We integrate inspection equipment for power stations, and a customer wants the hourly walk round its turbine floor taken over by a machine.
We need a wheeled inspection robot that follows a stored route, stops, and reads gauges, levels and temperatures.

1. Volume: 60 a year.
2. Size: at most 1,050 mm long, 750 mm wide and 1,150 mm high with the cameras at any aim. It must turn round inside a 1.3 m circle.
3. Mass: at most 120 kg.
4. Floor: 1.2 m/s on the level; 15 degree ramps, where it must also hold with the power off; 100 mm ground clearance. Tyre friction reaches 0.7.
5. Cameras: one zoom and one thermal, aimed together, at least 0.8 m up. They see all round without unwinding, from the floor 2 m away to straight overhead, and return to an aim within 0.25 degrees, also after removal and refitting.
6. Loads: 1 kg of extra sensor on the aimed cameras; 200 N in all on their mount.
7. Site equipment on top: a gas detector 110 mm across and a loudspeaker 104 mm across.
8. Supply: 48 V, four hours at a mean 250 W.
9. Surroundings: -10 to 60 °C, IP54.
10. Existing dock: three sprung contacts one above another, 19 mm apart, the middle one 225 mm above the floor. They reach 30 mm in past the robot's rearmost point. Parking error is 40 mm to either side.
11. Safety: near people it creeps at 0.15 m/s; touching someone ahead or behind must then stop it within 20 mm. A standing person must reach an emergency stop.
12. Cost: 20,000 euros to build, and 40,000 euros for all tooling.
13. Maker: a sheet-metal and machining shop. Its deburring tumbler takes nothing longer than 300 mm.

## Design

## What the floor asks of the wheels

I size the drive at the full 120 kg. A 15 degree ramp needs 120 × 9.81 × sin 15° × 0.17 / 2 = 26 N m a side on 340 mm tyres.

Turning is harder. The 1.3 m circle rules out car steering: with a 390 mm wheelbase and 35 degrees of lock, the outer front corner swings about 1.1 m from the turning centre. So the robot skids round on the spot. With a 530 mm track that takes at most 412 N × 195/265 × 0.17 m = 52 N m a side at friction 0.7.

## One motor a side, and chains

Four wheel motors are the obvious alternative. But there is no suspension, so on an uneven floor one wheel can lift and its neighbour must do the whole side's work. Each of four motors would then need the full torque, with its own reducer, brake and drive. One motor a side, chained to both wheels, does it with half of these, and the cost aim settles it.

A 400 W servo gives 1.27 N m × 40 × 0.9 = 46 N m continuously. The drive limits the peak to 110 N m, and the reducer is rated for 50 and 150. A turn at full mass may exceed the continuous figure, but lasts only seconds. At 75 rpm the robot runs at 1.34 m/s.

The inner walls leave 266 mm between them. Two servos alone, end to end, need 300 mm, so the reducers are right-angled. Their shafts lie 300 mm above the floor, which leaves 135 mm under the reducers for power electronics.

The chains are 08B. If one carries everything at peak, it pulls 110 / 0.0346 = 3.2 kN, against a breaking load near 18 kN. They run 18 and 39 mm out from the reducer's face, so the double sprocket has an outer bearing in the round drive cover. Its 40 mm key bears 54 MPa rated and 129 MPa at peak. An idler on a jack screw takes up wear from below.

## Wheels that sit over their bearings

Each C45 axle runs in two 6205 bearings 70 mm apart, in a turned aluminium housing. The rim is dished round that housing, so the tyre's middle plane falls 2.5 mm from the outer bearing's middle and the axle hardly overhangs. Rims are sand cast in A356, because 240 a year carry a pattern but not a die. Tyres are bought and bonded on.

## Tub, frame and energy

The tub is welded from 4 mm 5052 sheet; steel of that gauge would weigh nearly three times as much. Tabs of the walls enter slots in the lid and set the chain centres. The guards are 4 mm steel.

The battery is 48 V, 30 Ah lithium iron phosphate, 13 kg. Lead-acid at about 35 Wh/kg would weigh 41 kg and bring the robot to about 135 kg.

An upper frame of 25 mm aluminium tube carries the cameras, so the shell carries only fairings and small fittings. With 200 N on the mount, each rail sees about 100 × 535 / 4 N mm, or 12 MPa at its screw hole.

Lid, side walls, apron, guards, rear cover, side panels and tail hatch are too long for the tumbler. Their outer edges get a 0.3 mm chamfer cut on the router or mill instead. Belly, inner walls, nose dam, nose panel, chain covers, electronics plate, bumper bar and frame rails are too long as well, but the model still leaves their edges sharp; they need the same chamfer before release.

## A skin without moulds

A folded metal shell would need many welded and dressed seams, and an injection mould would swallow the tooling budget. The shell is therefore one vacuum-formed ABS piece, 3.5 mm thick, with 3 degrees of draft. Shapes too steep-sided or undercut for its tool, such as antenna pods, plinth and fins, are sintered in PA12 and screwed on from inside.

The shell's rim presses on a foam strip on the tub's lid. Two filtered fans blow into the tub, and the air leaves through the shell's back.

## The camera head

A zoom and a thermal camera sit either side of a panning drum, on one tilt shaft 880 mm up, so they balance about it. An extra 1 kg at a window adds 9.81 × 0.061 = 0.6 N m.

A servo with a low-backlash gear would need a brake on each axis. A stepper, a 2:1 belt and a 60:1 worm cost less, and the worm's lead angle of 3.8 degrees holds the aim without power. Each axis gives 0.08 × 120 × 0.35 = 3.4 N m at 1,200 rpm, rated at 3. The wheel slips on its hub at 8 N m, so forcing the head spares the teeth.

Backlash of 0.04 mm at 24 mm radius is 0.1 degrees, and an encoder reads each output. Two dowels 108 mm apart restore the aim after refitting. A slip ring gives endless pan.

Base, drum and camera housings are investment cast in A356 and machined at their seats. Pan spindle and tilt shaft are turned from stainless steel.

## Leads, dock and stopping

Wheel motor leads stay inside the tub; most data leads run above its lid. Camera leads pass the slip ring, a tube through the pan spindle and the hollow tilt shaft. Three copper strips, 140 mm long, meet the dock and are dead until docked.

Pressure-sensitive edges cross front and rear. Edges only as long as the tyres' outer width, 630 mm, would leave the hub caps 10 mm outside them on each side, so they are 630 + 2 × 10 = 650 mm long. A pressed edge or the stop button calls a 0.2 g ramp through the safety relay; after 0.8 s the drives lose torque and the brakes close.

## Building and servicing

The tub is welded and coated first. Idlers, floor electronics, axle cartridges, drives and chains follow, then guards, battery, upper frame and electronics plate. The shell is dressed on the bench, lowered on, and plugged in through a rear hatch. Lidar, head and wheels come last.

Chains are closed and oiled through 92 mm hand holes behind the wheels.

## Check against the brief

- **Length, width:** met, 921 and 650 mm.
- **Height:** met, 954 mm level and 1,015 mm as the hoods swing up.
- **Turning circle:** met, 1.15 m over the safety edges' corners.
- **Mass:** estimated at 107 kg; to be weighed.
- **Speed:** met, 1.34 m/s.
- **Ramp:** met, 26 of 46 N m. The brakes hold 1.3 × 40 = 52 N m a side.
- **Ground clearance:** met, 112 mm under the axle housings.
- **View:** met for the middle of the picture. The body hides the floor to about 1.2 m ahead and 1.5 m at the rear quarters, and the antennas and the stop button hide narrow strips of it to 1.9 m. Antenna rods of 250 mm would end 888 mm up and stand in the view, both level and toward the floor. The cameras' line to the floor passes there at 880 × (1 − 341 / 2,000) = 730 mm, so the antennas are 80 mm stubs that end at 718 mm; their range is to be tested.
- **Camera height:** met, 880 mm.
- **Return to aim, also after refitting:** to be tested; backlash takes 0.1 of the 0.25 degrees.
- **Extra sensor:** torque met, 0.6 of 3 N m; fitting missed, as it has no screw seats or lead of its own yet. A camera housing needs tapped seats and a cable gland, and the drum junction another socket; spare ways in slip ring and head socket, and room in the tilt shaft's bore, are to be checked.
- **Mount load:** met. A stop on the ramp tips the head with 27 N m, and the worse cross tube then sees (100 + 27,000 / 85) / 2 × 132 / 1,308 = 21 MPa, against a yield of about 65 MPa beside a weld in 6063-T6.
- **Site equipment:** met; both have seats behind the head.
- **Four hours:** 1,440 Wh × 0.8 / 250 W = 4.6 h; to be tested.
- **60 °C:** to be tested. Air inside is estimated 9 K warmer, and the computer allows 70 °C, so 1 K remains. What the servos, drives and cameras allow is to be had from their makers first.
- **-10 °C, IP54:** to be tested. The battery has a warming mat.
- **Dock:** met. The strips lie 20 mm inside the rearmost point and allow 53 mm to either side.
- **Stop on touch:** to be tested. The ramp takes 0.15² / (2 × 1.96) = 6 mm, plus reaction.
- **Emergency stop:** standing reach to be tested. Right on the rear hatch the button would be 0.6 m up and take a stoop. A 100 mm post, square to the sloping hatch, lifts its top to 575 + (100 + 26) × cos 19.4° = 694 mm. The fingertips of a standing person of middling height hang at about 650 mm; a tall one's hang at about 720, so he may still bend a little. The cameras' line to the floor leaves no room for much more: it passes there at 880 × (1 − 398 / 2,000) = 705 mm. For tall people the reach therefore stays open: the button must move nearer the pan axis, where that line runs higher, and be raised there.
- **Build cost, tooling:** not costed; both must be added up before release, with the forming tool and the castings' patterns and dies. Two motors instead of four, stepper worm drives, the formed shell and sintered fairings serve them.

Some weak spots remain. The slowing near people relies on lidar and ultrasonic sensors and is not safety-rated. The flanks have no safety edges. The lidar's level view is blocked over about 70 degrees behind it, where only two ultrasonic sensors look. Two safety laser scanners at opposite corners, with safe speed monitoring, must slow the robot and keep it from turning into anyone; their cost counts toward the 20,000 euros, and they must be rated for 60 °C. Most stop at 50, so whether such a pair can be bought is to be checked first. Changing the battery means taking off head, lidar, shell and lidar bridge. There are no lifting points. The tub needs four sling eyes for 120 kg, placed so that the slings clear the shell. The shell covers the lid right to its edge, so where the eyes go and what carries them is still to be worked out.

The model below still lacks the scanners, the sling eyes, the extra sensor's fitting, the higher stop button and the missing chamfers. All five hold up its release.

design.py (build123d, millimetres) builds the pieces and their assembly, and ends with product, the parts list, where each made piece names the folder of its shop programs. Its other words: bodies: what moves as one, the first standing still; joins: how the copies of a body hold; joints: a tree, each at 0 in the pose drawn; couples: gears, screws, belts and cables; rolls: how it runs on the floor; cables: drawn only; order: each copy with the way it comes from, and how far; show: about six seconds of the product at work; along: threaded on before the wire is fixed; carries: the load of its use; yearly: how many are made in a year; spec: the ratings, loads, sizes and flows of such a product; drives: what moves each axis; tools: tool points with their payload. Part 1 of 5:

FILE: design.py
"""Four-wheeled, skid-steered plant inspection robot with a pan-tilt twin camera head.

The lidar end is the front (+x), the left side is +y, and the origin lies on the floor under the pan axis.
"""
import math
from functools import cache
from itertools import pairwise

from build123d import *


# ---------------------------------------------------------------- sizes: running gear
WHEELBASE, TRACK = 390, 530
TYRE_D, TYRE_W = 340, 100
AXLE_Z, DRIVE_Z = TYRE_D / 2, 300  # 0.6 less than 18.5 chain pitches apart: a new chain closes with 1.2 of slack
RIM_D, RIM_SEAT_D, RIM_INSIDE_D, RIM_W, RIM_LIP = 268, 256, 244, 90, 6
RIM_DISC, RIM_RECESS, RIM_DRAFT = 8, 11, 2
WINDOWS, WINDOW_R, WINDOW_HALF, WINDOW_ANGLE = 8, (57, 99), (12, 23), 17
CAP_D, CAP_TOP_D, CAP_H, CAP_TOP = 84, 58, 21, 4
HUB_D, HUB_NECK_D, HUB_PILOT_D, HUB_PCD = 78, 32, 38, 56
HUB_NECK, HUB_FLANGE, HUB_PILOT = 9, 12, 4
HUB_LEAD_IN = (0.4, 0.7)  # depth and length, 30 degrees; it ends short of the seal's lip over the axle's whole end play
HUB_L = HUB_NECK + HUB_FLANGE + HUB_PILOT
WHEEL_BEARING, BEARING_SPAN = (25, 52, 15), 70  # 6205-2RS
HOUSING_D, HOUSING_FLANGE_D, HOUSING_FLANGE, HOUSING_SPIGOT_D, HOUSING_PCD = 66, 114, 11, 80, 100
AXLE_SEAL, AXLE_END_D, AXLE_COLLAR_D, AXLE_THREAD, AXLE_KEY = (32, 47, 7), 22, 31, 16, (6, 22)
CHAIN_PITCH, SPROCKET_TEETH, CHAIN_LINKS, ROLLER_D, LINK_H = 12.7, 17, 54, 8.5, 11.8  # ISO 606 08B-1
SPROCKET_W, TOOTH_W, SPROCKET_HUB_D, SPROCKET_Y = 28, 7.2, 52, 147.5
PITCH_R = CHAIN_PITCH / 2 / math.sin(math.pi / SPROCKET_TEETH)
CHAIN_SPAN = math.hypot(WHEELBASE / 2, DRIVE_Z - AXLE_Z)
CHAIN_FALL = math.degrees(math.atan2(DRIVE_Z - AXLE_Z, WHEELBASE / 2))
IDLER_TEETH, IDLER_BORE, IDLER_RACE_D, IDLER_W, IDLER_X, IDLER_Z = 16, 16, 24, 18.3, 57, 196  # as set for a new chain
IDLER_R = CHAIN_PITCH / 2 / math.sin(math.pi / IDLER_TEETH)
IDLER_STROKE = (-15, 25)  # down, it frees the chain; up, it takes up 8.8 of wear
TENSION_SLEEVE_D, TENSION_SPACER, TENSION_PLATE, TENSION_BOLT_L = 22, 4.8, (98, 20), 75
JACK_W, JACK_H, JACK_THREAD, JACK_L, JACK_ASIDE = 20, 44, 20, 60, 22
DRIVE_HUB_Y, DRIVE_SHAFT_L, DRIVE_KEY = 139, 42, (6, 40)  # the key bears 54 MPa at 46 N m and 129 at 110
DRIVE_BEARING, DRIVE_BEARING_Y, END_WASHER = (35, 55, 10), 184, (6.6, 40, 5)  # 6907-2RS
REDUCER_L, REDUCER_W, REDUCER_ARM, REDUCER_SHAFT, REDUCER_PILOT, REDUCER_PCD, REDUCER_RATIO = 108, 68, 70, 20, 50, 70, 40
SERVO_W, SERVO_L, SERVO_PILOT, SERVO_PCD, SERVO_SHAFT = 60, 150, 50, 70, 14  # 60 mm servo flange
COVER_D, COVER_CONE_D, COVER_TIP_D, COVER_H, COVER_FLANGE, COVER_HOLE_D, COVER_PCD = 106, 84, 44, 80, 6, 80, 95

# ---------------------------------------------------------------- sizes: tub, guards and frame
TUB_T, TUB_Y, TUB_REAR, TUB_FRONT, TUB_BOTTOM, TUB_TOP = 4, 190, -408, 330, 120, 401
FLOOR_Z, LID_Z, BAY_Y = TUB_BOTTOM + TUB_T, TUB_TOP + TUB_T, 137  # the chain bays lie outside BAY_Y
LID_Y, LID_REAR, HATCH_X, HATCH_Y, BAY_HATCH = 275, -429, (-385, 320), 112, (400, 50)
BAY_MID = (BAY_Y + TUB_Y - TUB_T) / 2
TAB_X, TAB_L, TAB_PLAY = (-325, 290), 30, 0.1  # the walls' tabs in the lid set the chain centres
PORT_AT, PORT_D, PORT_COVER_D, PORT_PCD = (130, 272), 92, 120, 108  # a hand hole at each chain, behind its wheel
PANEL_T, GUARD_T, GASKET_T, GASKET_SET = 2, 4, 2, 1.6
EDGE_BREAK = 0.3  # on the cut edges of sheet that a hand meets
REAR_X, REAR_Z, REAR_FLAP, REAR_HATCH_Y, REAR_HATCH_Z = -412, (170, 400), 34, 125, (185, 385)
NOSE_PLAN, NOSE_Z = ((298, TUB_Y + PANEL_T), (333, TUB_Y + PANEL_T), (435, 125)), (215, 433)
GUARD_SKIN, GUARD_ROOT_Y = ((TUB_FRONT, 262), (TUB_FRONT, 216), (445, 164), (445, 129)), 180
BUMPER_L, BUMPER_H, BUMPER_W, FRONT_BUMPER_Z, REAR_BUMPER_Z, REAR_GUARD_TOP = TRACK + TYRE_W + 20, 25, 24, 143, 132, 166  # as long as the robot is wide over its hub caps
BUMPER_BAR = 12  # sets the rear edge 13 behind all else
SENSOR_POD_FRONT, SENSOR_POD_Z, SENSOR_POD_Y = 403, (315, 389), 173
FAN_W, FAN_T, FAN_HOLES, FAN_Z = 80, 25, 71.5, 335  # 80 mm fan
CHARGE_BLOCK, CHARGE_STRIP, STRIP_PITCH, STRIP_SCREWS, CHARGE_Z = (170, 70, 15), (140, 12, 4), 19, 116, 225  # the dock's sprung contacts reach in over the rear edge
STRIP_SPACER, STRIP_WASHER = (4.3, 7, 12), (4.3, 12, 1)  # brass: the nut clamps lug and strip through metal alone
BATTERY, BATTERY_X, CLAMP_W, CLAMP_FOOT, CLAMP_LIP, PAD_T, PAD_SET = (210, 210, 220), 189, 120, 22, 32, 4, 3.4  # it lifts straight out, ahead of the deck pan
BATTERY_HANDLE = (24, 150, 48, 12)  # width, span, height, thickness
TUBE, TUBE_WALL, RAIL_X, RAIL_Y, FOOT_PLATE, FOOT_BOLTS = 25, 2, (-290, 270), 162, (40, 100, 6), 80
PEDESTAL_W, PEDESTAL_WALL, PEDESTAL_FLANGE = 60, 3, 10
PAN_D, FOAM_T, FOAM_SET, BRIDGE_W, BRIDGE_T, BRIDGE_LUG = 164, 4, 2.7, 44, 6, (20, 12)  # under the deck's two openings
PLATE_X, PLATE_Y, PLATE_T, MOUNT_H, MOUNT_D = (-375, 38), 131, 3, 15, 15
PLATE_Z = LID_Z + MOUNT_H
POWER_BOARD, HEAD_BOARD, BOARD_T, BOARD_INSET = (158, 64), (62, 42), 1.6, 4

# ---------------------------------------------------------------- sizes: shell
SHELL_WALL, SHELL_R, SHELL_DRAFT, PRINT_WALL = 3.5, 10, 3, 3
APRON_Z, APRON_RISE_X, DAM_Y, SEAL_W, SEAL_T, SEAL_SET = 436, (245, 302), 222, 12, 8, 5.8  # the ledge on which the rim presses its seal
RIM_Z, NOSE_RIM_Z, RIM_RISE_X = LID_Z + SEAL_SET, APRON_Z + SEAL_SET, (243, 300)
SHOULDER_X, SHOULDER_Y, SHOULDER_Z = 303, 268, 508
DECK_X, DECK_Y, DECK_Z, DECK_CORNER_X = (-295, 315), 194, 592, 250
NOSE_X, NOSE_Y, BROW, TAIL = 452, 139, (428, 558), (-420, 548)
POD_Y, POD_TOP_Y, POD_Z, POD_SEAM_X, POD_PANEL = 262, (210, 260), 638, -281, (-268, -115, 526, 628)
POD_FRONT = ((-67, POD_TOP_Y[1], POD_Z), (-35, POD_Y, 515), (14, DECK_Y, DECK_Z))
FIN_PROUD, FIN_SIDE = 4, ((-308, POD_Z), (-436, 584), (-417, 515))
ANTENNA_X, ANTENNA_Y, ANTENNA_D, ANTENNA_L = (-235, -193), 238, 14, 80  # they end below the cameras' line to the floor
ANTENNA_ROOF, N_THREAD, N_PITCH, N_LENGTH = 6, 15.875, 1.058, 20  # N bulkhead, 5/8-24 UNEF; 10 of thread stay free for the plug
PLINTH_X, PLINTH_FOOT_X, PLINTH_Y, PLINTH_Z, PLINTH_SEAM_X = (-131, 83), 101, (95, 132), 672, -6
RAMP_END, RAMP_Y, STEP_X, STEP_Y, STEP_Z = (186, 620), (60, 72), (262, 276), (80, 90), 611
LIDAR_X, LIDAR_D, LIDAR_H, LIDAR_PAD, LIDAR_PLATE_T, LIDAR_BOLTS, LIDAR_LEAD = 213, 100, 80, (20, 132, 32), 6, 116, -34
GAS_X, GAS_D, GAS_H, SPEAKER_D, SPEAKER_L, SPEAKER_Z = -237, 110, 64, 104, 49, 645
SIDE_SKIN = ((276, 408), (315, 408), (315, 460), (271, 505))
SIDE_FRONT, SIDE_REAR = (245, 207, 181, 202), (-393, -362, -362, -397)  # where each corner of SIDE_SKIN ends
RIB_X, RIB_T = (-353, -90, 172), 18
TRIM, TRIM_T = ((10, 84), (232, 84), (270, 12), (292, 12), (248, 106), (24, 106)), 3  # along x, and up the shoulder
BEZEL_Z, BEZEL_H, BEZEL_LIP, BEZEL_PROUD, LAMP_BEZEL_L, NOSE_BEZEL_L, LAMP_OFFSET, SONAR_Y = 472, 60, 9, 9, 188, 268, 40, 80
MARKER = (-407, 440)
TAIL_LENS = ((-9, -20), (9, -20), (7, 57), (-5, 57))  # along x and z from the marker lamp
PANEL_SLOT = (162, 440, 28, 6, -56)  # x, z, length, width, slant
TAIL_HATCH, TAIL_HATCH_X, HATCH_LAP, HATCH_FOAM, HATCH_SET, HATCH_NUT_D = (320, 120), -355, 18, 3, 2, 6  # between the fins; it carries the stop button
BUTTON_POST, BUTTON_POST_PCD = (58, 40, 100, 4), 49  # diameter, bore, height, top; from 110 high, the button would stand in the cameras' view of the floor
OUTLET, OUTLET_Z, OUTLET_D, OUTLET_PITCH = (240, 70, 9), 490, 25, 30  # the air leaves through the shell's back
RAIL_Z = DECK_Z - SHELL_WALL
BRIDGE_Z = RAIL_Z - FOAM_SET
CROSS_Z, LIDAR_Z = BRIDGE_Z - PANEL_T - TUBE, BRIDGE_Z + LIDAR_PAD[2] + LIDAR_PLATE_T

# ---------------------------------------------------------------- sizes: head (heights on the base from its foot, on the drum from its floor)
FOOT_D, FOOT_T, FOOT_NECK_D, FOOT_HOLE_D, FOOT_HOLES = 128, 9, 88, 70, (36, 108)
FOOT_DOWELS, LIDAR_DOWELS, DOWEL_L, DOWEL_PROUD, DOWEL_HOLE_D, DOWEL_SLIP = 108, 84, 12, 4, 4.02, 1  # head and lidar keep their aim when refitted
BARREL_D, BARREL_Z, BARREL_X, BARREL_FLANGE_D, BARREL_FLANGE, BARREL_MOUTH_D, BARREL_PCD = 94, 64, (-53, 68), 104, 15, 82, 93
BARREL_COVER, NECK_D, NECK_Z, CAST_R = 8, 84, 124, 1.5
CEILING_X, CEILING_Z, SEAT_Z, SPINDLE_FLANGE_D, SPINDLE_FLANGE, SPINDLE_PCD, SPINDLE_BORE = -32, 84, 90, 52, 12, 38, 11
WELL_D, WELL_Z, DRAIN_D, DRIP_RING = 56, SEAT_Z + SPINDLE_FLANGE, 5, 110  # the neck drains below the pan seal
DRUM_D, DRUM_Z, DRUM_FLOOR, DRUM_H, DRUM_CAP_H = 128, 811, 14, 129, 14
DRUM_INSIDE_D, DRUM_MOUTH_D, DRUM_FLAT_Y, DRUM_HUB_D, DRUM_HUB = 116, 118, 45, 44, 35
SEAT_STOCK, PAN_PAD, TILT_PAD = 0.5, (2.5, 80), (72, 31)  # the drives' machined seats: x and diameter; width and lower edge
DRIVE_TUBE, TUBE_NOTCH, DRIVER_POST, DRIVER_HALF, JUNCTION = (8, 10, 88), (4, 7), (-46, 13, 30), 18, (-51, -22, 8)
HEAD_BEARING, HEAD_SEAL, PAN_SPAN, LEDGE, LEDGE_D = (20, 32, 7), (24, 32, 4), 19, 2, 28  # 6804-2RS
HEAD_SEAT_D, HEAD_JOURNAL_D = HEAD_BEARING[1] - 0.01, HEAD_BEARING[0] - 0.02  # M7 and g6
SPIGOT, MOUTH, SPIGOT_SCREW, HEAD_THREAD, HEAD_KEY, RING_NUT = 12, 13, 4.5, 17, (4, 14), (28, 5)  # KM3 nuts
TILT_Z, TILT_BORE, TILT_RANGE, STOP_R, STOP_ANGLE, STOP_GRIP, CABLE_SLOT, CABLE_SLOT_Y = 880, 8, 90, 22.5, 103, 11, (16, 8), 35
MODULE, WHEEL_TEETH, WORM_D, WORM_L, WHEEL_FACE, THROAT_W, WORM_Z = 0.8, 60, 12, 20, 10, 6, 17
CLUTCH_D, WHEEL_BORE, TOLERANCE_RING, ENCODER_RING, DOWEL_SEAT_D = 39, 37, (35, 8), (32, 44, 3), 3.98
LEAD_ANGLE = math.degrees(math.asin(MODULE / WORM_D))
WHEEL_D = MODULE * WHEEL_TEETH / math.cos(math.radians(LEAD_ANGLE))
LEAD, WORM_Y, BACKLASH = math.pi * WHEEL_D / WHEEL_TEETH, -(WHEEL_D + WORM_D) / 2, 0.04  # cut from the wheel alone: 0.1 degree
WORM_BEARING, CHEEKS, CARRIER_BASE, CHEEK_TOP = (5, 16, 5), (17, 24), 6, 10.5  # F625-2RS
WORM_SEAT_D = WORM_BEARING[1] - 0.01  # M7
STEPPER_W, STEPPER_L, STEPPER_HOLES, STEPPER_PILOT, STEPPER_AT = 42, 34, 31, 22, (-2, 31.5)  # NEMA 17
BELT_PITCH, PULLEY_TEETH, PULLEY_W, PULLEY_HUB, BELT_STROKE = 2, (16, 32), 13, 5, 1.6  # GT2, 112 long; the stepper slides to tighten it
CAMERA_Y, CAMERA_D, CAMERA_X, CAMERA_CAP, CAMERA_BEZEL = 135, 120, (-68, 61), 6, 4
CAMERA_INSIDE_D, CAMERA_MOUTH_D, CAMERA_FRONT, CAMERA_BOSS_D, CAMERA_BOSS_Y, CAMERA_FLAT_X = 108, 110, 12, 40, (47, 65), -22
PANE_D, PANE_T, APERTURE_D, BEZEL_PCD, CAMERA_SCREWS = 58, 5, 48, 92, 76
HOOD_SKIN, HOOD_T, HOOD_X, HOOD_RAKE, HOOD_POSTS = ((68, 35), (57, 58), (30, 70)), 2, (-86, 115), 14, (-42, 46)

# ---------------------------------------------------------------- bought electrics
# name: length, width, height, sockets, and the places of its copies
FLOOR_UNITS = {
    "Servo drive": (130, 80, 38, ("24 V", "24 V on", "CAN", "CAN on", "stop", "stop on", "motor", "encoder", "48 V on", "48 V"), ((-290, -58), (-290, 58))),
    "Contactor": (60, 45, 60, ("load", "coil", "line on", "charge", "line"), ((-170, -60),)),
    "Brake chopper": (120, 40, 25, ("48 V",), ((-150, -108),)),
    "Brake module": (90, 44, 40, ("release", "right brake", "left brake", "relay"), ((-5, -10),)),
    "Charge switch": (70, 40, 30, ("strip 1", "strip 2", "strip 3", "out"), ((-110, -8),)),
    "Main fuse": (70, 35, 35, ("out", "in"), ((-70, -60),)),
    "Converter 24 V": (110, 70, 30, ("out", "in", "in on"), ((-150, 58),)),
    "Converter 12 V": (80, 70, 30, ("in", "radio", "lidar"), ((-40, 58),)),
}
PLATE_UNITS = {
    "Computer": (170, 120, 55, ("network", "controller", "audio", "24 V"), ((-110, 71),)),
    "Radio": (110, 70, 32, ("antenna 1", "antenna 2", "antenna 3", "antenna 4", "12 V", "network"), ((-310, -70),)),
    "Ethernet switch": (76, 70, 30, ("computer", "radio", "24 V", "lidar", "thermal camera", "zoom camera"), ((-205, -70),)),
    "Motion controller": (104, 70, 30, ("shell", "safety", "sonar 1", "sonar 2", "fan 1", "head", "inertial",
                                        "drives", "sonar 5", "sonar 6", "fan 2", "24 V", "computer", "battery"), ((-106, -70),)),
    "Safety relay": (76, 70, 60, ("controller", "stop", "24 V", "brakes in", "head in", "front edge",
                                  "rear edge", "drives", "coil", "brakes", "head"), ((-6, -70),)),
    "Shell socket": (104, 56, 20, ("marker 1", "headlamp 1", "sonar 3", "button", "gas", "relay", "controller",
                                   "marker 2", "headlamp 2", "sonar 4", "speaker", "gas 24 V", "speaker 24 V", "audio"), ((-312, 4),)),
    "Inertial unit": (40, 40, 22, ("CAN",), ((0, 0),)),
}
UNITS = FLOOR_UNITS | PLATE_UNITS
HEAD_SOCKET_L, HEAD_PLUG_L = 24, 16
SOCKET, POWER_BOARD_AT, PLATE_SLOT = (10, 12, 8), (-284, 75), (-105, -10, 150, 34)

# ---------------------------------------------------------------- standard sizes
PITCH = {3: 0.5, 4: 0.7, 5: 0.8, 6: 1, 8: 1.25}
CLEAR = {3: 3.4, 4: 4.5, 5: 5.5, 6: 6.6, 8: 9}
CLINCH = {4: (5.4, 7.9, 2), 5: (6.4, 8.7, 2), 6: (8.7, 11, 4)}  # hole, body, height
PILOT_D, BOSS_D = 3.3, 11  # for ST4.2 screws in plastic
FACE_GROOVE, SEAL_WASHER = (2.7, 1.5), (4.5, 7, 1)  # width and depth for a 2 mm O-ring; bonded seal M4
CUT = Mode.SUBTRACT
X, Y, Z = Vector(1, 0, 0), Vector(0, 1, 0), Vector(0, 0, 1)
SIDES = (-1, 1)  # right, left
HERE = [Location()]


# ================================================================ sketches and features
def outline(corners, plane=Plane.XY):
    """A sketch through corners (u, v), or (u, v, radius) where they are rounded."""
    points, edges, spans = [Vector(*c[:2]) for c in corners], [], []
    for k, (p, c) in enumerate(zip(points, corners)):
        radius = c[2] if len(c) > 2 else 0
        a, b = (points[k - 1] - p).normalized(), (points[(k + 1) % len(points)] - p).normalized()
        half = math.acos(max(-1, min(1, a.dot(b)))) / 2
        back = radius / math.tan(half) if radius else 0
        spans.append((p + a * back, p + b * back))
        if radius:
            edges.append(Edge.make_three_point_arc(spans[-1][0], p + (a + b).normalized() * (radius / math.sin(half) - radius), spans[-1][1]))
    edges += [Edge.make_line(a[1], b[0]) for a, b in pairwise(spans + spans[:1]) if (a[1] - b[0]).length > 1e-6]
    return Face(Wire(edges)).moved(plane.location)


def bent(skin, t):
    """The section of a sheet bent to an inside radius of t. The metal lies left of the line `skin`."""
    ways, near, far = [(Vector(*b) - Vector(*a)).normalized() for a, b in pairwise(skin)], [], []
    for k, p in enumerate(skin):
        u, v = ways[max(k - 1, 0)], ways[min(k, len(ways) - 1)]
        across, turn = Z.cross(u + v) * (t / (1 + u.dot(v))), u.cross(v).Z
        radii = (0, 0) if abs(turn) < 1e-6 else (2 * t, t) if turn > 0 else (t, 2 * t)
        near.append((*p, radii[0]))
        far.append((p[0] + across.X, p[1] + across.Y, radii[1]))
    return near + far[::-1]


def rectangle(u0, u1, v0, v1, radius=0):
    return [(u0, v0, radius), (u1, v0, radius), (u1, v1, radius), (u0, v1, radius)]


def prism(corners, start, end, plane=Plane.XY, mode=Mode.ADD):
    """Extrudes a sketch from start to end along its plane's normal."""
    extrude(outline(corners, plane.offset(start)), end - start, dir=plane.z_dir, mode=mode)


def turn(profile, mode=Mode.ADD):
    """Revolves a half section (radius, z) about Z."""
    revolve(outline(profile, Plane.XZ), Axis.Z, mode=mode)


def boss(seats, d, start, end, mode=Mode.ADD):
    with Locations(*[at * Pos(0, 0, (start + end) / 2) for at in seats]):
        Cylinder(d / 2, abs(end - start), mode=mode)


def holes(seats, d, depth, above=0):
    boss(seats, d, -depth, above, CUT)


def sunk(seats, profile):
    """Sinks a round hole of that half section at each seat."""
    tool = Solid.revolve(outline(profile, Plane.XZ), 360, Axis.Z)
    add([tool.moved(at) for at in seats], mode=CUT)


def tapped(seats, d, depth):
    """A blind thread, drilled three pitches deeper."""
    core, floor = (d - PITCH[d]) / 2, depth + 3 * PITCH[d]
    sunk(seats, [(0, 0), (d / 2, 0), (d / 2, -depth), (core, -depth), (core, -floor), (0, -floor - 0.6 * core)])


def blind(seats, d, depth):
    """A blind hole, with the drill's point."""
    sunk(seats, [(0, 0), (d / 2, 0), (d / 2, -depth), (0, -depth - 0.3 * d)])


def countersunk(seats, d, depth):
    sunk(seats, [(0, 0), (1.12 * d, 0), (CLEAR[d] / 2, CLEAR[d] / 2 - 1.12 * d), (CLEAR[d] / 2, -depth), (0, -depth)])


def lead_in(seats, d, size=1):
    """Chamfers the mouth of a bore."""
    sunk(seats, [(0, 0), (d / 2 + size, 0), (d / 2, -size), (0, -size)])


def face_groove(seats, bore):
    """For an O-ring of that bore, squeezed by a quarter."""
    sunk(seats, rectangle((bore + 2 - FACE_GROOVE[0]) / 2, (bore + 2 + FACE_GROOVE[0]) / 2, -FACE_GROOVE[1], 0))


def keyway(seats, key, depth):
    """A round-ended pocket or slot that lies along each seat's x, as for a DIN 6885 A key."""
    for at in seats:
        prism(rectangle(-key[1] / 2, key[1] / 2, -key[0] / 2, key[0] / 2, key[0] / 2), -depth, 2, Plane(at), CUT)


def hole_and_slot(seats, d, depth):
    """For a pair of dowels: the second hole is lengthened toward the first, so their distance is free."""
    blind(seats, d, depth)
    keyway(seats[1:], (d, d + DOWEL_SLIP), depth)


def sheet_edges(sheet, facing=None):
    """The cut edges of a sheet's outline and of its round-cornered openings, each with the face that it bounds: on both sides, or on the one that faces that way."""
    faces, found = sheet.faces(), []
    skin = [face for face in faces.sort_by(SortBy.AREA)[-2:] if facing is None or face.normal_at().dot(facing) > 0]
    for face in skin:  # it grows across each bend
        openings = [wire for wire in face.inner_wires() if len({edge.geom_type for edge in wire.edges()}) > 1]
        for edge in [edge for wire in (face.outer_wire(), *openings) for edge in wire.edges()]:
            other = next(f for f in faces if f != face and edge in f.edges())
            if other.normal_at(edge @ 0.5).dot(face.normal_at(edge @ 0.5)) < 0.99:
                found.append((edge, face))
            elif other not in skin:
                skin.append(other)
    return found


def edges_broken(sheet, facing=None):
    with BuildPart() as part:
        add(sheet)
        chamfer([edge for edge, _ in sheet_edges(part.part, facing)], EDGE_BREAK)
    return part.part


# ================================================================ places
def seat(origin, out, along=None):
    """A place whose z points out of the work."""
    return Plane(origin=origin, x_dir=along, z_dir=out).location


def up(z):
    return Pos(0, 0, z)


def lifted(seats, z):
    return [at * up(z) for at in seats]


def behind(seats, grip=0):
    """The places that face the other way, on the far side of the grip."""
    return [at * up(-grip) * Rot(180, 0, 0) for at in seats]


def each(places, *locals_):
    return [at * local for at in places for local in locals_]


def circle(count, pcd, z=0, start=45):
    return [Rot(0, 0, start + 360 * k / count) * Pos(pcd / 2, 0, z) for k in range(count)]


def radial(count, d, z, start=45):
    return each(circle(count, d, z, start), Rot(0, 90, 0))


def square(u, v, z=0):
    return [Pos(a * u / 2, b * v / 2, z) for a in SIDES for b in SIDES]


def bearing_of(way):
    return math.degrees(math.atan2(way.Y, way.X))


def key_seat(d, z):
    """On a shaft of diameter d along Z, facing +x."""
    return seat((d / 2, 0, z), X, Z)


def side_line(a, b):
    """A facet that shows as the line from a to b (x, z) from the side."""
    return (a[0], 0, a[1]), (a[0], 1, a[1]), (b[0], 0, b[1])


def end_line(a, b):
    """A facet that shows as the line from a to b (y, z) from the front."""
    return (0, *a), (1, *a), (0, *b)


def level(z):
    return side_line((0, z), (1, z))


def facet_plane(facet, inside, side=1):
    a, b, c = (Vector(x, side * y, z) for x, y, z in facet)
    out = (b - a).cross(c - a).normalized()
    return Plane(a, z_dir=out if out.dot(a - Vector(inside[0], side * inside[1], inside[2])) > 0 else -out)


def faceted(facets, inside, radius, inset=0, sides=SIDES):
    """The body that its facets close round a point inside, with rounded edges; with an inset, its room."""
    body = Solid.make_box(2000, 2000, 2000, Plane((-1000, -1000, -500)))
    for facet in facets:
        for side in sides:
            plane = facet_plane(facet, inside, side)
            if side > 0 or abs(plane.z_dir.Y) > 1e-6:
                body = body.split(plane.offset(-radius), Keep.BOTTOM)
    return body.offset_3d([], radius - inset, kind=Kind.ARC) if radius > inset else body


# The shell's facets. Its walls lean 3 degrees for the forming tool
LEAN = 100 * math.tan(math.radians(SHELL_DRAFT))
CORNER_EDGE = (SHOULDER_X, SHOULDER_Y, SHOULDER_Z), (NOSE_X, NOSE_Y, SHOULDER_Z)
CORNER_OUT = Z.cross(Vector(CORNER_EDGE[1]) - Vector(CORNER_EDGE[0])).normalized()
SHELL_INSIDE = (0, 0, SHOULDER_Z)
SHELL = {
    "deck": level(DECK_Z),
    "shoulder": end_line((SHOULDER_Y, SHOULDER_Z), (DECK_Y, DECK_Z)),
    "side": end_line((SHOULDER_Y, SHOULDER_Z), (SHOULDER_Y + LEAN, SHOULDER_Z - 100)),
    "cheek": (*CORNER_EDGE, (DECK_CORNER_X, DECK_Y, DECK_Z)),
    "corner": (*CORNER_EDGE, tuple(Vector(CORNER_EDGE[0]) + CORNER_OUT * LEAN - Z * 100)),
    "bonnet": side_line((DECK_X[1], DECK_Z), BROW),
    "brow": side_line(BROW, (NOSE_X, SHOULDER_Z)),
    "front": side_line((NOSE_X, SHOULDER_Z), (NOSE_X + LEAN, SHOULDER_Z - 100)),
    "tail": side_line((DECK_X[0], DECK_Z), TAIL),
    "rear": side_line(TAIL, (TAIL[0] - LEAN, TAIL[1] - 100)),
    "open bottom": level(RIM_Z - 50),
}


def on_shell(facet, point, side=1, along=None):
    """The seat on a facet of the shell that lies nearest to a point (given for the left side)."""
    plane, point = facet_plane(SHELL[facet], SHELL_INSIDE, side), Vector(point[0], side * point[1], point[2])
    return seat(point - plane.z_dir * (point - plane.origin).dot(plane.z_dir), plane.z_dir, along)


def on_shoulder(x, rise, side=1):
    """x along the shoulder, and `rise` up its slope."""
    slope = Vector(0, DECK_Y - SHOULDER_Y, DECK_Z - SHOULDER_Z).normalized()
    return on_shell("shoulder", tuple(Vector(x, SHOULDER_Y, SHOULDER_Z) + slope * rise), side, X)


# Running gear. Each side is the other turned about Z; a frame's z runs outward from the middle plane.
SIDE_FRAMES = [seat((0, 0, DRIVE_Z), Y * s, X * -s) for s in SIDES]
CHAIN_WAYS = (180 + CHAIN_FALL, -CHAIN_FALL)  # inner chain, outer chain
CHAIN_Y = (SPROCKET_Y + TOOTH_W / 2, SPROCKET_Y + SPROCKET_W - TOOTH_W / 2)
WHEEL_NAMES = ("right rear wheel", "right front wheel", "left front wheel", "left rear wheel")
AXLE_FRAMES = each(SIDE_FRAMES, *[Pos(s * WHEELBASE / 2, AXLE_Z - DRIVE_Z, 0) for s in SIDES])
INNER_BEARING_Y = TUB_Y
OUTER_BEARING_Y = INNER_BEARING_Y + BEARING_SPAN
HUB_Y = OUTER_BEARING_Y + WHEEL_BEARING[2]
DISC_Y = HUB_Y + HUB_NECK + HUB_FLANGE
HOUSING_END = HUB_Y + 0.2 + AXLE_SEAL[2]  # 0.2 of end play
AXLE_END = DISC_Y + RIM_DISC + CAP_H - CAP_TOP - 1
REDUCER_Y = BAY_Y - TUB_T


def chain_rollers(idler):
    """The rollers' centres, from the back of the drive sprocket at the origin, round the axle's on +x, and home over the idler."""
    wheels = [(Vector(), PITCH_R, SPROCKET_TEETH), (X * CHAIN_SPAN, PITCH_R, SPROCKET_TEETH), (idler, -IDLER_R, -IDLER_TEETH)]
    runs = list(pairwise(wheels + wheels[:1]))
    headings = [bearing_of(b - a) + math.degrees(math.asin((rb - ra) / (b - a).length)) for (a, ra, _), (b, rb, _) in runs]
    legs = []  # the pitches that lie round a wheel, and along the strand that leaves it
    for k, ((a, ra, teeth), (b, rb, _)) in enumerate(runs):
        legs.append(((headings[k - 1] - headings[k]) * teeth / 360 % abs(teeth), math.sqrt((b - a).length ** 2 - (rb - ra) ** 2) / CHAIN_PITCH))
    total, first = sum(map(sum, legs)), legs[0][0] - SPROCKET_TEETH / 4

    def roller(along):
        for (centre, r, teeth), heading, (wrap, strand) in zip(wheels, headings, legs):
            if along <= wrap + strand:
                return centre + Vector(max(along - wrap, 0) * CHAIN_PITCH, r).rotate(Axis.Z, heading + max(wrap - along, 0) * 360 / teeth)
            along -= wrap + strand

    return [roller((first + k * total / CHAIN_LINKS) % total) for k in range(CHAIN_LINKS)]


# A chain's frame lies on the drive shaft, with x toward its axle and z toward the nearer wall of the bay.
CHAIN_FRAMES = each(SIDE_FRAMES, *[Rot(0, 0, way) * up(y) * Rot(90 - 90 * s, 0, 0) for way, y, s in zip(CHAIN_WAYS, CHAIN_Y, SIDES)])
IDLER_AT = Vector(IDLER_X, IDLER_Z - DRIVE_Z).rotate(Axis.Z, CHAIN_FALL)
ROLLERS = chain_rollers(IDLER_AT)
IDLER_FRAMES = each(CHAIN_FRAMES, Pos(IDLER_AT) * Rot(0, 0, bearing_of(min((p - IDLER_AT for p in ROLLERS), key=lambda arm: arm.length))))
AXLE_PHASE = bearing_of(ROLLERS[CHAIN_LINKS // 2] - X * CHAIN_SPAN)


def wheel_turn(way):
    return min((way + 360 * k / SPROCKET_TEETH for k in range(SPROCKET_TEETH)), key=lambda a: abs(a % (360 / WINDOWS) - WINDOW_ANGLE))


WHEEL_FRAMES = [at * Rot(0, 0, wheel_turn(way + s * AXLE_PHASE)) for at, way, s in zip(AXLE_FRAMES, CHAIN_WAYS * 2, SIDES * 2)]
SPROCKET_FRAMES = [at * (up(SPROCKET_Y + SPROCKET_W) * Rot(180, 0, 0) if k % 2 else up(SPROCKET_Y)) for k, at in enumerate(WHEEL_FRAMES)]
SHAFT_FRAMES = each(SIDE_FRAMES, Rot(0, 0, 90))
REDUCER_FRAMES = [seat((0, s * REDUCER_Y, DRIVE_Z), Y * s, X) for s in SIDES]
ELBOW_Z = REDUCER_W / 2 - REDUCER_L
SERVO_FRAMES = [seat((-REDUCER_ARM, s * (REDUCER_Y + ELBOW_Z), DRIVE_Z), X, Y) for s in SIDES]
REDUCER_INPUT = seat((-REDUCER_ARM, 0, ELBOW_Z), -X, Y)
TENSIONERS = [Pos(s * IDLER_X, IDLER_Z - DRIVE_Z) * Rot(0, 0, 90) for s in SIDES]
JACK_FRAMES = [Pos(at.position.X, at.position.Y, FLOOR_Z) for at in lifted(IDLER_FRAMES, -JACK_ASIDE)]
PORTS, PORT_HOLES = [Pos(s * PORT_AT[0], PORT_AT[1] - DRIVE_Z) for s in SIDES], circle(4, PORT_PCD)
HOUSING_HOLES, HUB_HOLES, COVER_HOLES, REDUCER_HOLES = circle(4, HOUSING_PCD), circle(4, HUB_PCD), circle(4, COVER_PCD), circle(4, REDUCER_PCD)
HUB_KEY_Y, SPROCKET_KEY_Y = HUB_Y + HUB_L / 2 - 0.5, SPROCKET_Y + SPROCKET_W / 2
DRIVE_HUB_END = DRIVE_BEARING_Y + DRIVE_BEARING[2]

# Tub
NOSE_SCREWS, REAR_SCREWS = [(312, z) for z in (235, 300)], [(TUB_REAR + 17, z) for z in (210, 360)]
FRONT_GUARD_SEATS = [seat((TUB_FRONT + GUARD_T, y, 243), X) for y in (-162, -60, 60, 162)]
REAR_GUARD_SEATS = [seat((TUB_REAR - GUARD_T, y, 152), -X) for y in (-162, -60, 60, 162)]
BUMPER_FRAMES = [seat((GUARD_SKIN[2][0] + GUARD_T, 0, FRONT_BUMPER_Z), X, Y), seat((TUB_REAR - GUARD_T - BUMPER_BAR, 0, REAR_BUMPER_Z), -X, -Y)]
BUMPER_HOLES, BUMPER_LEAD = [Pos(x, 0, 0) for x in (-295, -200, 200, 295)], Pos(-112, 7, 0)
FAN_FRAMES = [seat((TUB_FRONT, 0, FAN_Z), X, Y), seat((REAR_X + PANEL_T, -45, FAN_Z), X, Y)]
FAN_SEATS = square(FAN_HOLES, FAN_HOLES)
CHARGE_FRAME = seat((REAR_X, 0, CHARGE_Z), -X, -Y)
CHARGE_HOLES = square(CHARGE_BLOCK[0] - 14, CHARGE_BLOCK[1] - 14)
STRIP_FRAMES = [Pos(0, k * STRIP_PITCH, CHARGE_BLOCK[2] + 1 - CHARGE_STRIP[2]) for k in (-1, 0, 1)]
STRIP_HOLES = [Pos(s * STRIP_SCREWS / 2, 0, CHARGE_STRIP[2]) for s in SIDES]
REAR_SONARS = [seat((REAR_X, s * 106, CHARGE_Z + 35), -X) for s in SIDES]
ISOLATOR = seat((REAR_X + PANEL_T, 80, FAN_Z), -X, Y)
RELEASE_SWITCH = seat((REAR_X, 25, FAN_Z), -X)
BATTERY_FRAME = Pos(BATTERY_X, 0, FLOOR_Z)
CLAMP_HOLES = square(BATTERY[0] + 2 * PANEL_T + CLAMP_FOOT + 6, CLAMP_W - 30)
BAY_FRAMES = [Pos(0, s * BAY_MID, LID_Z) * Rot(0, 0, 90 - 90 * s) for s in SIDES]
BAY_HOLES = [Pos(s * (BAY_HATCH[0] / 2 + 10), 0, 0) for s in SIDES] + [Pos(s * 85, 37, 0) for s in SIDES]
POST_FRAMES = [Pos(x, s * RAIL_Y, LID_Z) for x in (RAIL_X[0] + TUBE / 2, RAIL_X[1] - TUBE / 2) for s in SIDES]
FOOT_SEATS = [Pos(0, s * FOOT_BOLTS / 2, FOOT_PLATE[2]) for s in SIDES]
MOUNT_FRAMES = [Pos(x, s * 121, LID_Z) for x in (-355, 24) for s in SIDES]
DECK_SCREWS_X = (-245, 0, 180)
BRIDGE_FRAME, LUG_HOLES = Pos(LIDAR_X, 0, BRIDGE_Z), [Pos(s * 12, 0, 0) for s in SIDES]
LUG_FRAMES = [Pos(0, s * (RAIL_Y - (TUBE + BRIDGE_LUG[0]) / 2), 0) for s in SIDES]
BRIDGE_HOLES = each(LUG_FRAMES, *LUG_HOLES)
GLAND, GLAND_HOLE_D = behind([BUMPER_FRAMES[1] * BUMPER_LEAD], BUMPER_BAR + GUARD_T + TUB_T)[0], 12.3  # M12
APRON_GLANDS = [Pos(x, y, APRON_Z) for x, y in ((348, -135), (348, 135), (350, -25), (365, -60))]  # two sensors, fan, safety edge
LID_NOSE = ((APRON_RISE_X[0] + 8, DAM_Y), (APRON_RISE_X[1] + 7, DAM_Y), (TUB_FRONT, TUB_Y - 1))
NOSE_WAY = (Vector(*NOSE_PLAN[2]) - Vector(*NOSE_PLAN[1])).normalized()
NOSE_FACET = Plane(origin=(*NOSE_PLAN[1], 0), x_dir=-NOSE_WAY, z_dir=Z.cross(NOSE_WAY))  # left corner; its y is up
SENSOR_POD_MID = sum(SENSOR_POD_Z) / 2
SENSOR_POD_FRAMES = [up(SENSOR_POD_MID) * Rot(90 - 90 * s, 0, 0) for s in SIDES]
SENSOR_POD_HOLES, SENSOR_POD_LEAD = [NOSE_FACET.location * Pos(-62, s * 28, 0) for s in SIDES], NOSE_FACET.location * Pos(-38, 0, 0)
SENSOR_POD_SONAR = seat((SENSOR_POD_FRONT, SENSOR_POD_Y, 0), X)


def unit_holes(name):
    length, width = UNITS[name][:2]
    return square(length - 16, width - 16)[:: 1 if length > 105 else 3]


def unit_sockets(name):
    length, _, height, names, _ = UNITS[name]
    rows = math.ceil(len(names) / (length // 12))
    count = math.ceil(len(names) / rows)
    pitch = min(24, (length - 14) / max(count - 1, 1))
    return [Pos((k % count - (count - 1) / 2) * pitch, (k // count - (rows - 1) / 2) * 22, height) for k in range(len(names))]


def unit_frames(name):
    return [Pos(x, y, FLOOR_Z if name in FLOOR_UNITS else PLATE_Z + PLATE_T) for x, y in UNITS[name][4]]


def unit_seats(units):
    return [at for name in units for at in each(unit_frames(name), *unit_holes(name))]


def board_holes(board):
    length, width = (side - 2 * BOARD_INSET for side in board)
    return square(length, width) + square(0, width)[: 2 * (length > 100)]


POWER_STANDOFFS = each([Pos(*POWER_BOARD_AT, PLATE_Z)], *board_holes(POWER_BOARD))
POWER_INLET, POWER_OUTLETS = Pos(-48, 15, BOARD_T + 10), [Pos(14 * (k - 4.5), -15, BOARD_T + 9) for k in range(10)]
HEAD_PLUGS = [Pos(s * 16.25, 14.5, BOARD_T + 7) for s in SIDES]  # from the chassis, to the slip ring

# Shell fittings
POD_SEATS = {s: [on_shoulder(x, rise, s) for x, rise in ((-262, 50), (-150, 80), (-62, 50))] for s in SIDES}
FIN_SEATS = {s: [on_shoulder(x, rise, s) for x, rise in ((-300, 80), (-375, 40))] for s in SIDES}
ANTENNA_SEATS = {s: [Pos(x, s * ANTENNA_Y, POD_Z) for x in ANTENNA_X] for s in SIDES}
ANTENNA_LEADS = {s: [on_shoulder(x, 75, s) for x in ANTENNA_X] for s in SIDES}
RIB_SEATS = {s: [[on_shell("side", (x, SHOULDER_Y, z), s) for z in (432, 462)] for x in RIB_X] for s in SIDES}
PANEL_SEATS = {s: [seat((x, s * 295, SIDE_SKIN[0][1]), -Z) for x in RIB_X] for s in SIDES}
PLINTH_SEATS = [[Pos(x, s * y, DECK_Z) for x, y in pair for s in SIDES] for pair in (((-114, 108), (-20, 108)), ((14, 108), (250, 66)))]
GAS_FRAME, GAS_HOLES = Pos(GAS_X, 0, DECK_Z), circle(3, 80, start=0)
SPEAKER_FRAME, SPEAKER_HOLES, SPEAKER_LEAD = seat((PLINTH_X[0], 0, SPEAKER_Z), -X, -Y), [Pos(s * 36, 0, 0) for s in SIDES], Pos(0, -15, 0)
CORNER_MID = (Vector(CORNER_EDGE[0]) + Vector(CORNER_EDGE[1])) / 2
LAMP_BEZELS = [on_shell("corner", (CORNER_MID.X, CORNER_MID.Y, BEZEL_Z), s, Vector(SHOULDER_X - NOSE_X, s * (SHOULDER_Y - NOSE_Y), 0)) for s in SIDES]
LAMP_HOLE, LAMP_BEZEL_SCREW = Pos(LAMP_OFFSET, 0, 0), Pos(-60, 0, 0)
NOSE_BEZEL, NOSE_SONARS = on_shell("front", (NOSE_X, 0, BEZEL_Z), 1, Y), [Pos(s * SONAR_Y, 0, 0) for s in SIDES]
TAIL_FALL = (DECK_Z - TAIL[1]) / (DECK_X[0] - TAIL[0])
HATCH_FRAME = on_shell("tail", (TAIL_HATCH_X, 0, DECK_Z + TAIL_FALL * (TAIL_HATCH_X - DECK_X[0])), 1, Y)
HATCH_HOLES = [at for share in (1, 1 / 3) for at in square(share * (TAIL_HATCH[0] - HATCH_LAP), TAIL_HATCH[1] - HATCH_LAP)]
HATCH_TOP = HATCH_FRAME * up(HATCH_SET + PANEL_T)
STOP_BUTTON, BUTTON_POST_HOLES = HATCH_TOP * up(BUTTON_POST[2]), circle(4, BUTTON_POST_PCD)
OUTLET_FRAME, OUTLET_SCREWS = on_shell("rear", (TAIL[0], 0, OUTLET_Z), 1, Y), square(OUTLET[0] - 14, OUTLET[1] - 14)
OUTLET_HOLES = [Pos(k * OUTLET_PITCH, s * OUTLET_PITCH / 2) for k in range(-3, 4) for s in SIDES]
MARKERS = [on_shell("side", (MARKER[0], SHOULDER_Y, MARKER[1]), s, X) for s in SIDES]
GROMMETS = [Pos(LIDAR_X + LIDAR_LEAD, 0, DECK_Z), Pos(PLINTH_X[0] + 35, 0, DECK_Z), *ANTENNA_LEADS[-1], *ANTENNA_LEADS[1]]
DECK_SEATS = [Pos(x, s * RAIL_Y, DECK_Z) for s in SIDES for x in DECK_SCREWS_X]
LIDAR_FRAME, LIDAR_HOLES, LIDAR_PAD_HOLES = Pos(LIDAR_X, 0, LIDAR_Z), square(56, 56), [Pos(0, s * LIDAR_BOLTS / 2, 0) for s in SIDES]
LIDAR_PINS, FOOT_PINS = circle(2, LIDAR_DOWELS, start=90), circle(2, FOOT_DOWELS, start=0)

# Head. A drive's frame lies on its joint's axis, on the drum's face that carries it, with the worm on its -y side.
BASE_FRAME, DRUM_FRAME, TILT_FRAME = up(PLINTH_Z), up(DRUM_Z), seat((0, 0, TILT_Z), Y, X)
PAN_DRIVE, TILT_DRIVE = Rot(0, 0, 90), seat((0, -DRUM_FLAT_Y, TILT_Z - DRUM_Z), Y, X)
DRIVES = each([DRUM_FRAME], PAN_DRIVE, TILT_DRIVE)
DRIVE_GRIP, READ_HEAD_R, FOOT_RING, BOSS_RING = 9, (27, 37), 78, 24
CARRIER = Pos(0, WORM_Y, WORM_Z)
CARRIER_HOLES, CARRIER_PINS = ([Pos(s * x, -4, -WORM_Z) for s in SIDES] for x in (9, 19.5))
READ_HEAD_HOLES = [Pos(s * 8, sum(READ_HEAD_R) / 2, 0) for s in SIDES]
DRIVE_SEATS = behind(each([CARRIER], *CARRIER_HOLES) + READ_HEAD_HOLES, DRIVE_GRIP)
DRIVER_HOLES, DRIVER_Z = [Pos(DRIVER_POST[0], s * DRIVER_POST[1]) for s in SIDES], DRIVER_POST[2] - SEAT_STOCK
DRUM_SCREWS = each([PAN_DRIVE, TILT_DRIVE], *DRIVE_SEATS) + behind(DRIVER_HOLES, DRIVE_GRIP)
WORM_FRAME, STEPPER_FRAME = seat((0, 0, 0), X, Y), seat((CHEEKS[0], *STEPPER_AT), X, Y)
STEPPER_SEATS = square(STEPPER_HOLES, STEPPER_HOLES, CHEEKS[1] - CHEEKS[0])
WORM_SHOULDER, WORM_BEARING_END = CHEEKS[1] + 1 - WORM_BEARING[2], CHEEKS[1] + 1
PULLEY_Z, WHEEL_FOOT, WHEEL_TOP, WHEEL_KEY_Z = WORM_BEARING_END + 1, WORM_Z - WHEEL_FACE / 2, WORM_Z + WHEEL_FACE / 2, 10
ENCODER_Z = WHEEL_TOP + 0.3
CLUTCH_SET_SCREW, STOP_PIN = seat((0, -CLUTCH_D / 2, 6.5), -Y), seat((0, CLUTCH_D / 2, 5.5), Y)
STOP_POSTS = [Rot(0, 0, s * STOP_ANGLE) * Pos(0, STOP_R, 0) for s in SIDES]
DRUM_PINS = behind(each([PAN_DRIVE * CARRIER, TILT_DRIVE * CARRIER], *CARRIER_PINS) + each([TILT_DRIVE], *STOP_POSTS), STOP_GRIP)
SPINDLE_Z, SPINDLE_HOLES = PLINTH_Z + SEAT_Z, circle(4, SPINDLE_PCD)
BARREL_MOUTH = seat((BARREL_X[0], 0, BARREL_Z), -X, Y)
BARREL_HOLES = circle(6, BARREL_PCD, start=0)
HEAD_BOARD_FRAME = Pos(0, 3, -8) * Rot(0, 180, 0)  # on the barrel cover's spigot
TILT_SEATS = [seat((0, s * (DRUM_FLAT_Y + LEDGE), TILT_Z - DRUM_Z), Y * s, X) for s in SIDES]
SLEEVE_L = CAMERA_Y - CAMERA_BOSS_Y[1] - DRUM_FLAT_Y - LEDGE - HEAD_BEARING[2] - 0.1  # 0.1 short a side; the O-ring behind it takes up the play
SLEEVE_FLANGE = 3  # it lies between the shaft's shoulder and the camera housing, and spreads the nut's clamp over 330 mm2 of the casting
TILT_SHOULDER, TILT_NUT = CAMERA_Y - CAMERA_BOSS_Y[1] - SLEEVE_FLANGE, CAMERA_Y - CAMERA_BOSS_Y[0]
TILT_KEYS = [key_seat(HEAD_BEARING[0], WHEEL_KEY_Z - DRUM_FLAT_Y), *[key_seat(HEAD_THREAD, s * (TILT_SHOULDER + SLEEVE_FLANGE + 1 + HEAD_KEY[1] / 2)) for s in SIDES]]
CAMERA_FRAMES = [Pos(0, s * CAMERA_Y, TILT_Z) for s in SIDES]
HOUSING_FRAMES = [at * Rot(90 - 90 * s, 0, 0) for at, s in zip(CAMERA_FRAMES, SIDES)]
CAMERA_FACE, CAMERA_BACK, CAMERA_BOSS = seat((CAMERA_X[1], 0, 0), X, Y), seat((CAMERA_X[0], 0, 0), -X, Y), seat((0, -CAMERA_BOSS_Y[1], 0), -Y, X)
BEZEL_HOLES, MODULE_HOLES = circle(4, BEZEL_PCD), [Pos(0, s * CAMERA_SCREWS / 2, 0) for s in SIDES]
HOOD_SEATS = [Pos(x, 0, HOOD_SKIN[2][1] - HOOD_T) for x in HOOD_POSTS]
PANE_RECESS, CAMERA_SCREW_SEAT = PANE_T + GASKET_SET, 5.2


# ================================================================ tub, guards and frame
SIDE_VIEW, END_VIEW = Plane.XZ, Plane.YZ  # normals -y and +x
PLAN = Plane.XY


@cache
def make_belly():
    """Floor and end walls of the tub, in one bent sheet."""
    with BuildPart() as part:
        prism(bent(((TUB_REAR, TUB_TOP), (TUB_REAR, TUB_BOTTOM), (TUB_FRONT, TUB_BOTTOM), (TUB_FRONT, TUB_TOP)), TUB_T), TUB_T - TUB_Y, TUB_Y - TUB_T, SIDE_VIEW)
        prism(rectangle(-REAR_HATCH_Y, REAR_HATCH_Y, *REAR_HATCH_Z, 8), TUB_REAR, TUB_REAR + TUB_T, END_VIEW, CUT)
        holes(FAN_FRAMES[:1], FAN_W - 4, TUB_T)
        holes(each(FAN_FRAMES[:1], *FAN_SEATS) + unit_seats(FLOOR_UNITS), CLEAR[4], TUB_T)
        holes(FRONT_GUARD_SEATS + REAR_GUARD_SEATS, CLINCH[6][0], GUARD_T + TUB_T)
        holes(each([BATTERY_FRAME], *CLAMP_HOLES), CLINCH[6][0], TUB_T)
        holes([GLAND], GLAND_HOLE_D, TUB_T)
        holes(JACK_FRAMES, CLEAR[8], TUB_T)
    return part.part


def tension_slots():
    with BuildSketch() as slots:
        with Locations(*[Pos(0, DRIVE_Z) * at * Pos(sum(IDLER_STROKE) / 2, 0) for at in TENSIONERS]):
            RectangleRounded(IDLER_STROKE[1] - IDLER_STROKE[0] + CLEAR[8], CLEAR[8], 1)
    return slots.sketch


def wall_tabs():
    for x in TAB_X:
        prism(rectangle(x - TAB_L / 2, x + TAB_L / 2, TUB_TOP, LID_Z - 0.5), 0, TUB_T)

def side_wall_blank():
    axles = [Pos(s * WHEELBASE / 2, AXLE_Z) for s in SIDES]
    with BuildPart() as part:
        with BuildSketch():
            add(outline(rectangle(TUB_REAR, TUB_FRONT, TUB_BOTTOM, TUB_TOP, 1)))
            with Locations(*axles):
                Circle(HOUSING_FLANGE_D / 2 + 1)
                Circle(HOUSING_SPIGOT_D / 2 + 0.15, mode=CUT)
            with Locations(*each(axles, *HOUSING_HOLES)):
                Circle(CLINCH[6][0] / 2, mode=CUT)
            with Locations((0, DRIVE_Z)):
                Circle(COVER_HOLE_D / 2 + 0.5, mode=CUT)
                with Locations(*PORTS):
                    Circle(PORT_D / 2, mode=CUT)
                with Locations(*COVER_HOLES, *each(PORTS, *PORT_HOLES)):
                    Circle(CLINCH[4][0] / 2, mode=CUT)
            with Locations(*NOSE_SCREWS, *REAR_SCREWS):
                Circle(CLINCH[5][0] / 2, mode=CUT)
        extrude(amount=TUB_T)
        extrude(tension_slots(), TUB_T, mode=CUT)
        wall_tabs()
    return part.part


@cache
def make_side_wall():
    return edges_broken(side_wall_blank())


@cache
def make_inner_wall():
    rear, front, ease = TUB_REAR + TUB_T, TUB_FRONT - TUB_T, 2 * TUB_T
    with BuildPart() as part:
        with BuildSketch():
            Polygon((rear + ease, FLOOR_Z), (front - ease, FLOOR_Z), (front, FLOOR_Z + ease), (front, TUB_TOP), (rear, TUB_TOP), (rear, FLOOR_Z + ease), align=None)
            with Locations((0, DRIVE_Z)):
                Circle(REDUCER_PILOT / 2 + 0.1, mode=CUT)
                with Locations(*REDUCER_HOLES):
                    Circle(CLEAR[6] / 2, mode=CUT)
        extrude(amount=TUB_T)
        extrude(tension_slots(), TUB_T, mode=CUT)
        wall_tabs()
    return part.part


LEDGE_PLAN = [(LID_REAR, LID_Y, 12), (SHOULDER_X + 5, LID_Y, 8), (NOSE_X + 7, NOSE_Y + 3, 12)]  # the left half of lid and apron
LEDGE_OUTLINE = LEDGE_PLAN + [(x, -y, r) for x, y, r in LEDGE_PLAN[::-1]]
LEDGE_SKIN = ((LID_REAR, LID_Z), (APRON_RISE_X[0], LID_Z), (APRON_RISE_X[1], APRON_Z), (LEDGE_PLAN[2][0], APRON_Z))
APRON_SLOPE = math.atan2(APRON_Z - LID_Z, APRON_RISE_X[1] - APRON_RISE_X[0])
APRON_SKIN = ((APRON_RISE_X[0] + PANEL_T / math.sin(APRON_SLOPE), LID_Z), (APRON_RISE_X[1] + PANEL_T * math.tan(APRON_SLOPE / 2), APRON_Z - PANEL_T), (LEDGE_PLAN[2][0], APRON_Z - PANEL_T))


def tub_lid_blank():
    half = [LEDGE_PLAN[0], *[(*corner, 2) for corner in ((LID_NOSE[0][0], LID_Y), *LID_NOSE)]]
    with BuildPart() as part:
        prism(half + [(x, -y, r) for x, y, r in half[::-1]], TUB_TOP, LID_Z)
        prism(rectangle(*HATCH_X, -HATCH_Y, HATCH_Y, 6), TUB_TOP, LID_Z, mode=CUT)
        prism(rectangle(-13, 13, -REDUCER_Y, REDUCER_Y, 3), TUB_TOP, LID_Z, mode=CUT)  # lets the reducer shafts pass
        for at in BAY_FRAMES:
            prism(rectangle(-BAY_HATCH[0] / 2, BAY_HATCH[0] / 2, -BAY_HATCH[1] / 2, BAY_HATCH[1] / 2, 8), -TUB_T, 0, Plane(at), CUT)
        with Locations(*[(x, s * (y - TUB_T / 2), LID_Z) for x in TAB_X for y in (BAY_Y, TUB_Y) for s in SIDES]):
            Box(TAB_L + 2 * TAB_PLAY, TUB_T + 2 * TAB_PLAY, 2 * TUB_T, mode=CUT)
        holes(each(BAY_FRAMES, *BAY_HOLES) + MOUNT_FRAMES, CLINCH[4][0], TUB_T)
        holes(each(POST_FRAMES, *FOOT_SEATS), CLINCH[6][0], FOOT_PLATE[2] + TUB_T)
    return part.part


@cache
def make_tub_lid():  # closes the tub and the wheel wells
    return edges_broken(tub_lid_blank())


DAM = bent([(x, -y) for x, y in LID_NOSE] + list(LID_NOSE[::-1]), PANEL_T)


@cache
def make_nose_dam():  # stands on the lid's front edge, where the shell's rim rises
    with BuildPart() as part:
        prism(DAM, LID_Z, APRON_Z)
        prism([APRON_SKIN[0], (*APRON_SKIN[1], PANEL_T), APRON_SKIN[2], (APRON_SKIN[2][0], LID_Z)], -LID_Y, LID_Y, SIDE_VIEW, Mode.INTERSECT)
    return part.part


def nose_apron_blank():
    with BuildPart() as part:
        prism(bent(APRON_SKIN, PANEL_T), -LID_Y, LID_Y, SIDE_VIEW)
        prism(LEDGE_OUTLINE, LID_Z - 1, APRON_Z + 1, mode=Mode.INTERSECT)
        inside = DAM[len(DAM) // 2:]
        prism([(0, inside[0][1]), *inside[1:-1], (0, inside[-1][1])], LID_Z - 1, APRON_Z + 1, mode=CUT)
        holes(APRON_GLANDS, GLAND_HOLE_D, PANEL_T)
    return part.part


@cache
def make_nose_apron():  # closes the shell's nose from below; its two wings slope down to the lid
    return edges_broken(nose_apron_blank())


BAY_COVER = rectangle(-BAY_HATCH[0] / 2 - 19, BAY_HATCH[0] / 2 + 19, -BAY_HATCH[1] / 2 - 7, 46, 6)


@cache
def make_chain_cover():
    with BuildPart() as part:
        prism(BAY_COVER, 0, PANEL_T)
        holes(lifted(BAY_HOLES, PANEL_T), CLEAR[4], PANEL_T)
    return part.part


@cache
def make_chain_gasket():
    with BuildPart() as part:
        prism(BAY_COVER, 0, GASKET_T)
        prism(rectangle(-BAY_HATCH[0] / 2, BAY_HATCH[0] / 2, -BAY_HATCH[1] / 2, BAY_HATCH[1] / 2, 8), 0, GASKET_T, mode=CUT)
        holes(lifted(BAY_HOLES, GASKET_T), CLEAR[4], GASKET_T)
    return part.part


@cache
def make_port_cover():
    with BuildPart() as part:
        boss(HERE, PORT_COVER_D, 0, PANEL_T)
        holes(PORT_HOLES, CLEAR[4], 0, PANEL_T)
    return part.part


@cache
def make_port_gasket():
    with BuildPart() as part:
        boss(HERE, PORT_COVER_D, 0, GASKET_T)
        holes(HERE, PORT_D, 0, GASKET_T)
        holes(PORT_HOLES, CLEAR[4], 0, GASKET_T)
    return part.part


def flap_seats(screws):
    return [seat((x, s * (TUB_Y + PANEL_T), z), Y * s) for s in SIDES for x, z in screws]


@cache
def make_nose_panel():
    with BuildPart() as part:
        prism(bent([(x, -y) for x, y in NOSE_PLAN] + list(NOSE_PLAN[::-1]), PANEL_T), *NOSE_Z)
        for at in SENSOR_POD_FRAMES:  # the flaps end under the lid
            flip = Plane(at * up(-SENSOR_POD_MID) * NOSE_FACET.location * Pos(0, SENSOR_POD_MID, 0))
            rise = flip.y_dir.Z
            prism(rectangle(-12, 50, rise * (TUB_TOP - 1 - SENSOR_POD_MID), rise * 200), -30, 5, flip, CUT)
        holes(flap_seats(NOSE_SCREWS), CLEAR[5], PANEL_T)
        holes(each(SENSOR_POD_FRAMES, *SENSOR_POD_HOLES), CLEAR[4], PANEL_T)
        holes(each(SENSOR_POD_FRAMES, SENSOR_POD_LEAD), 22, PANEL_T)
    return part.part
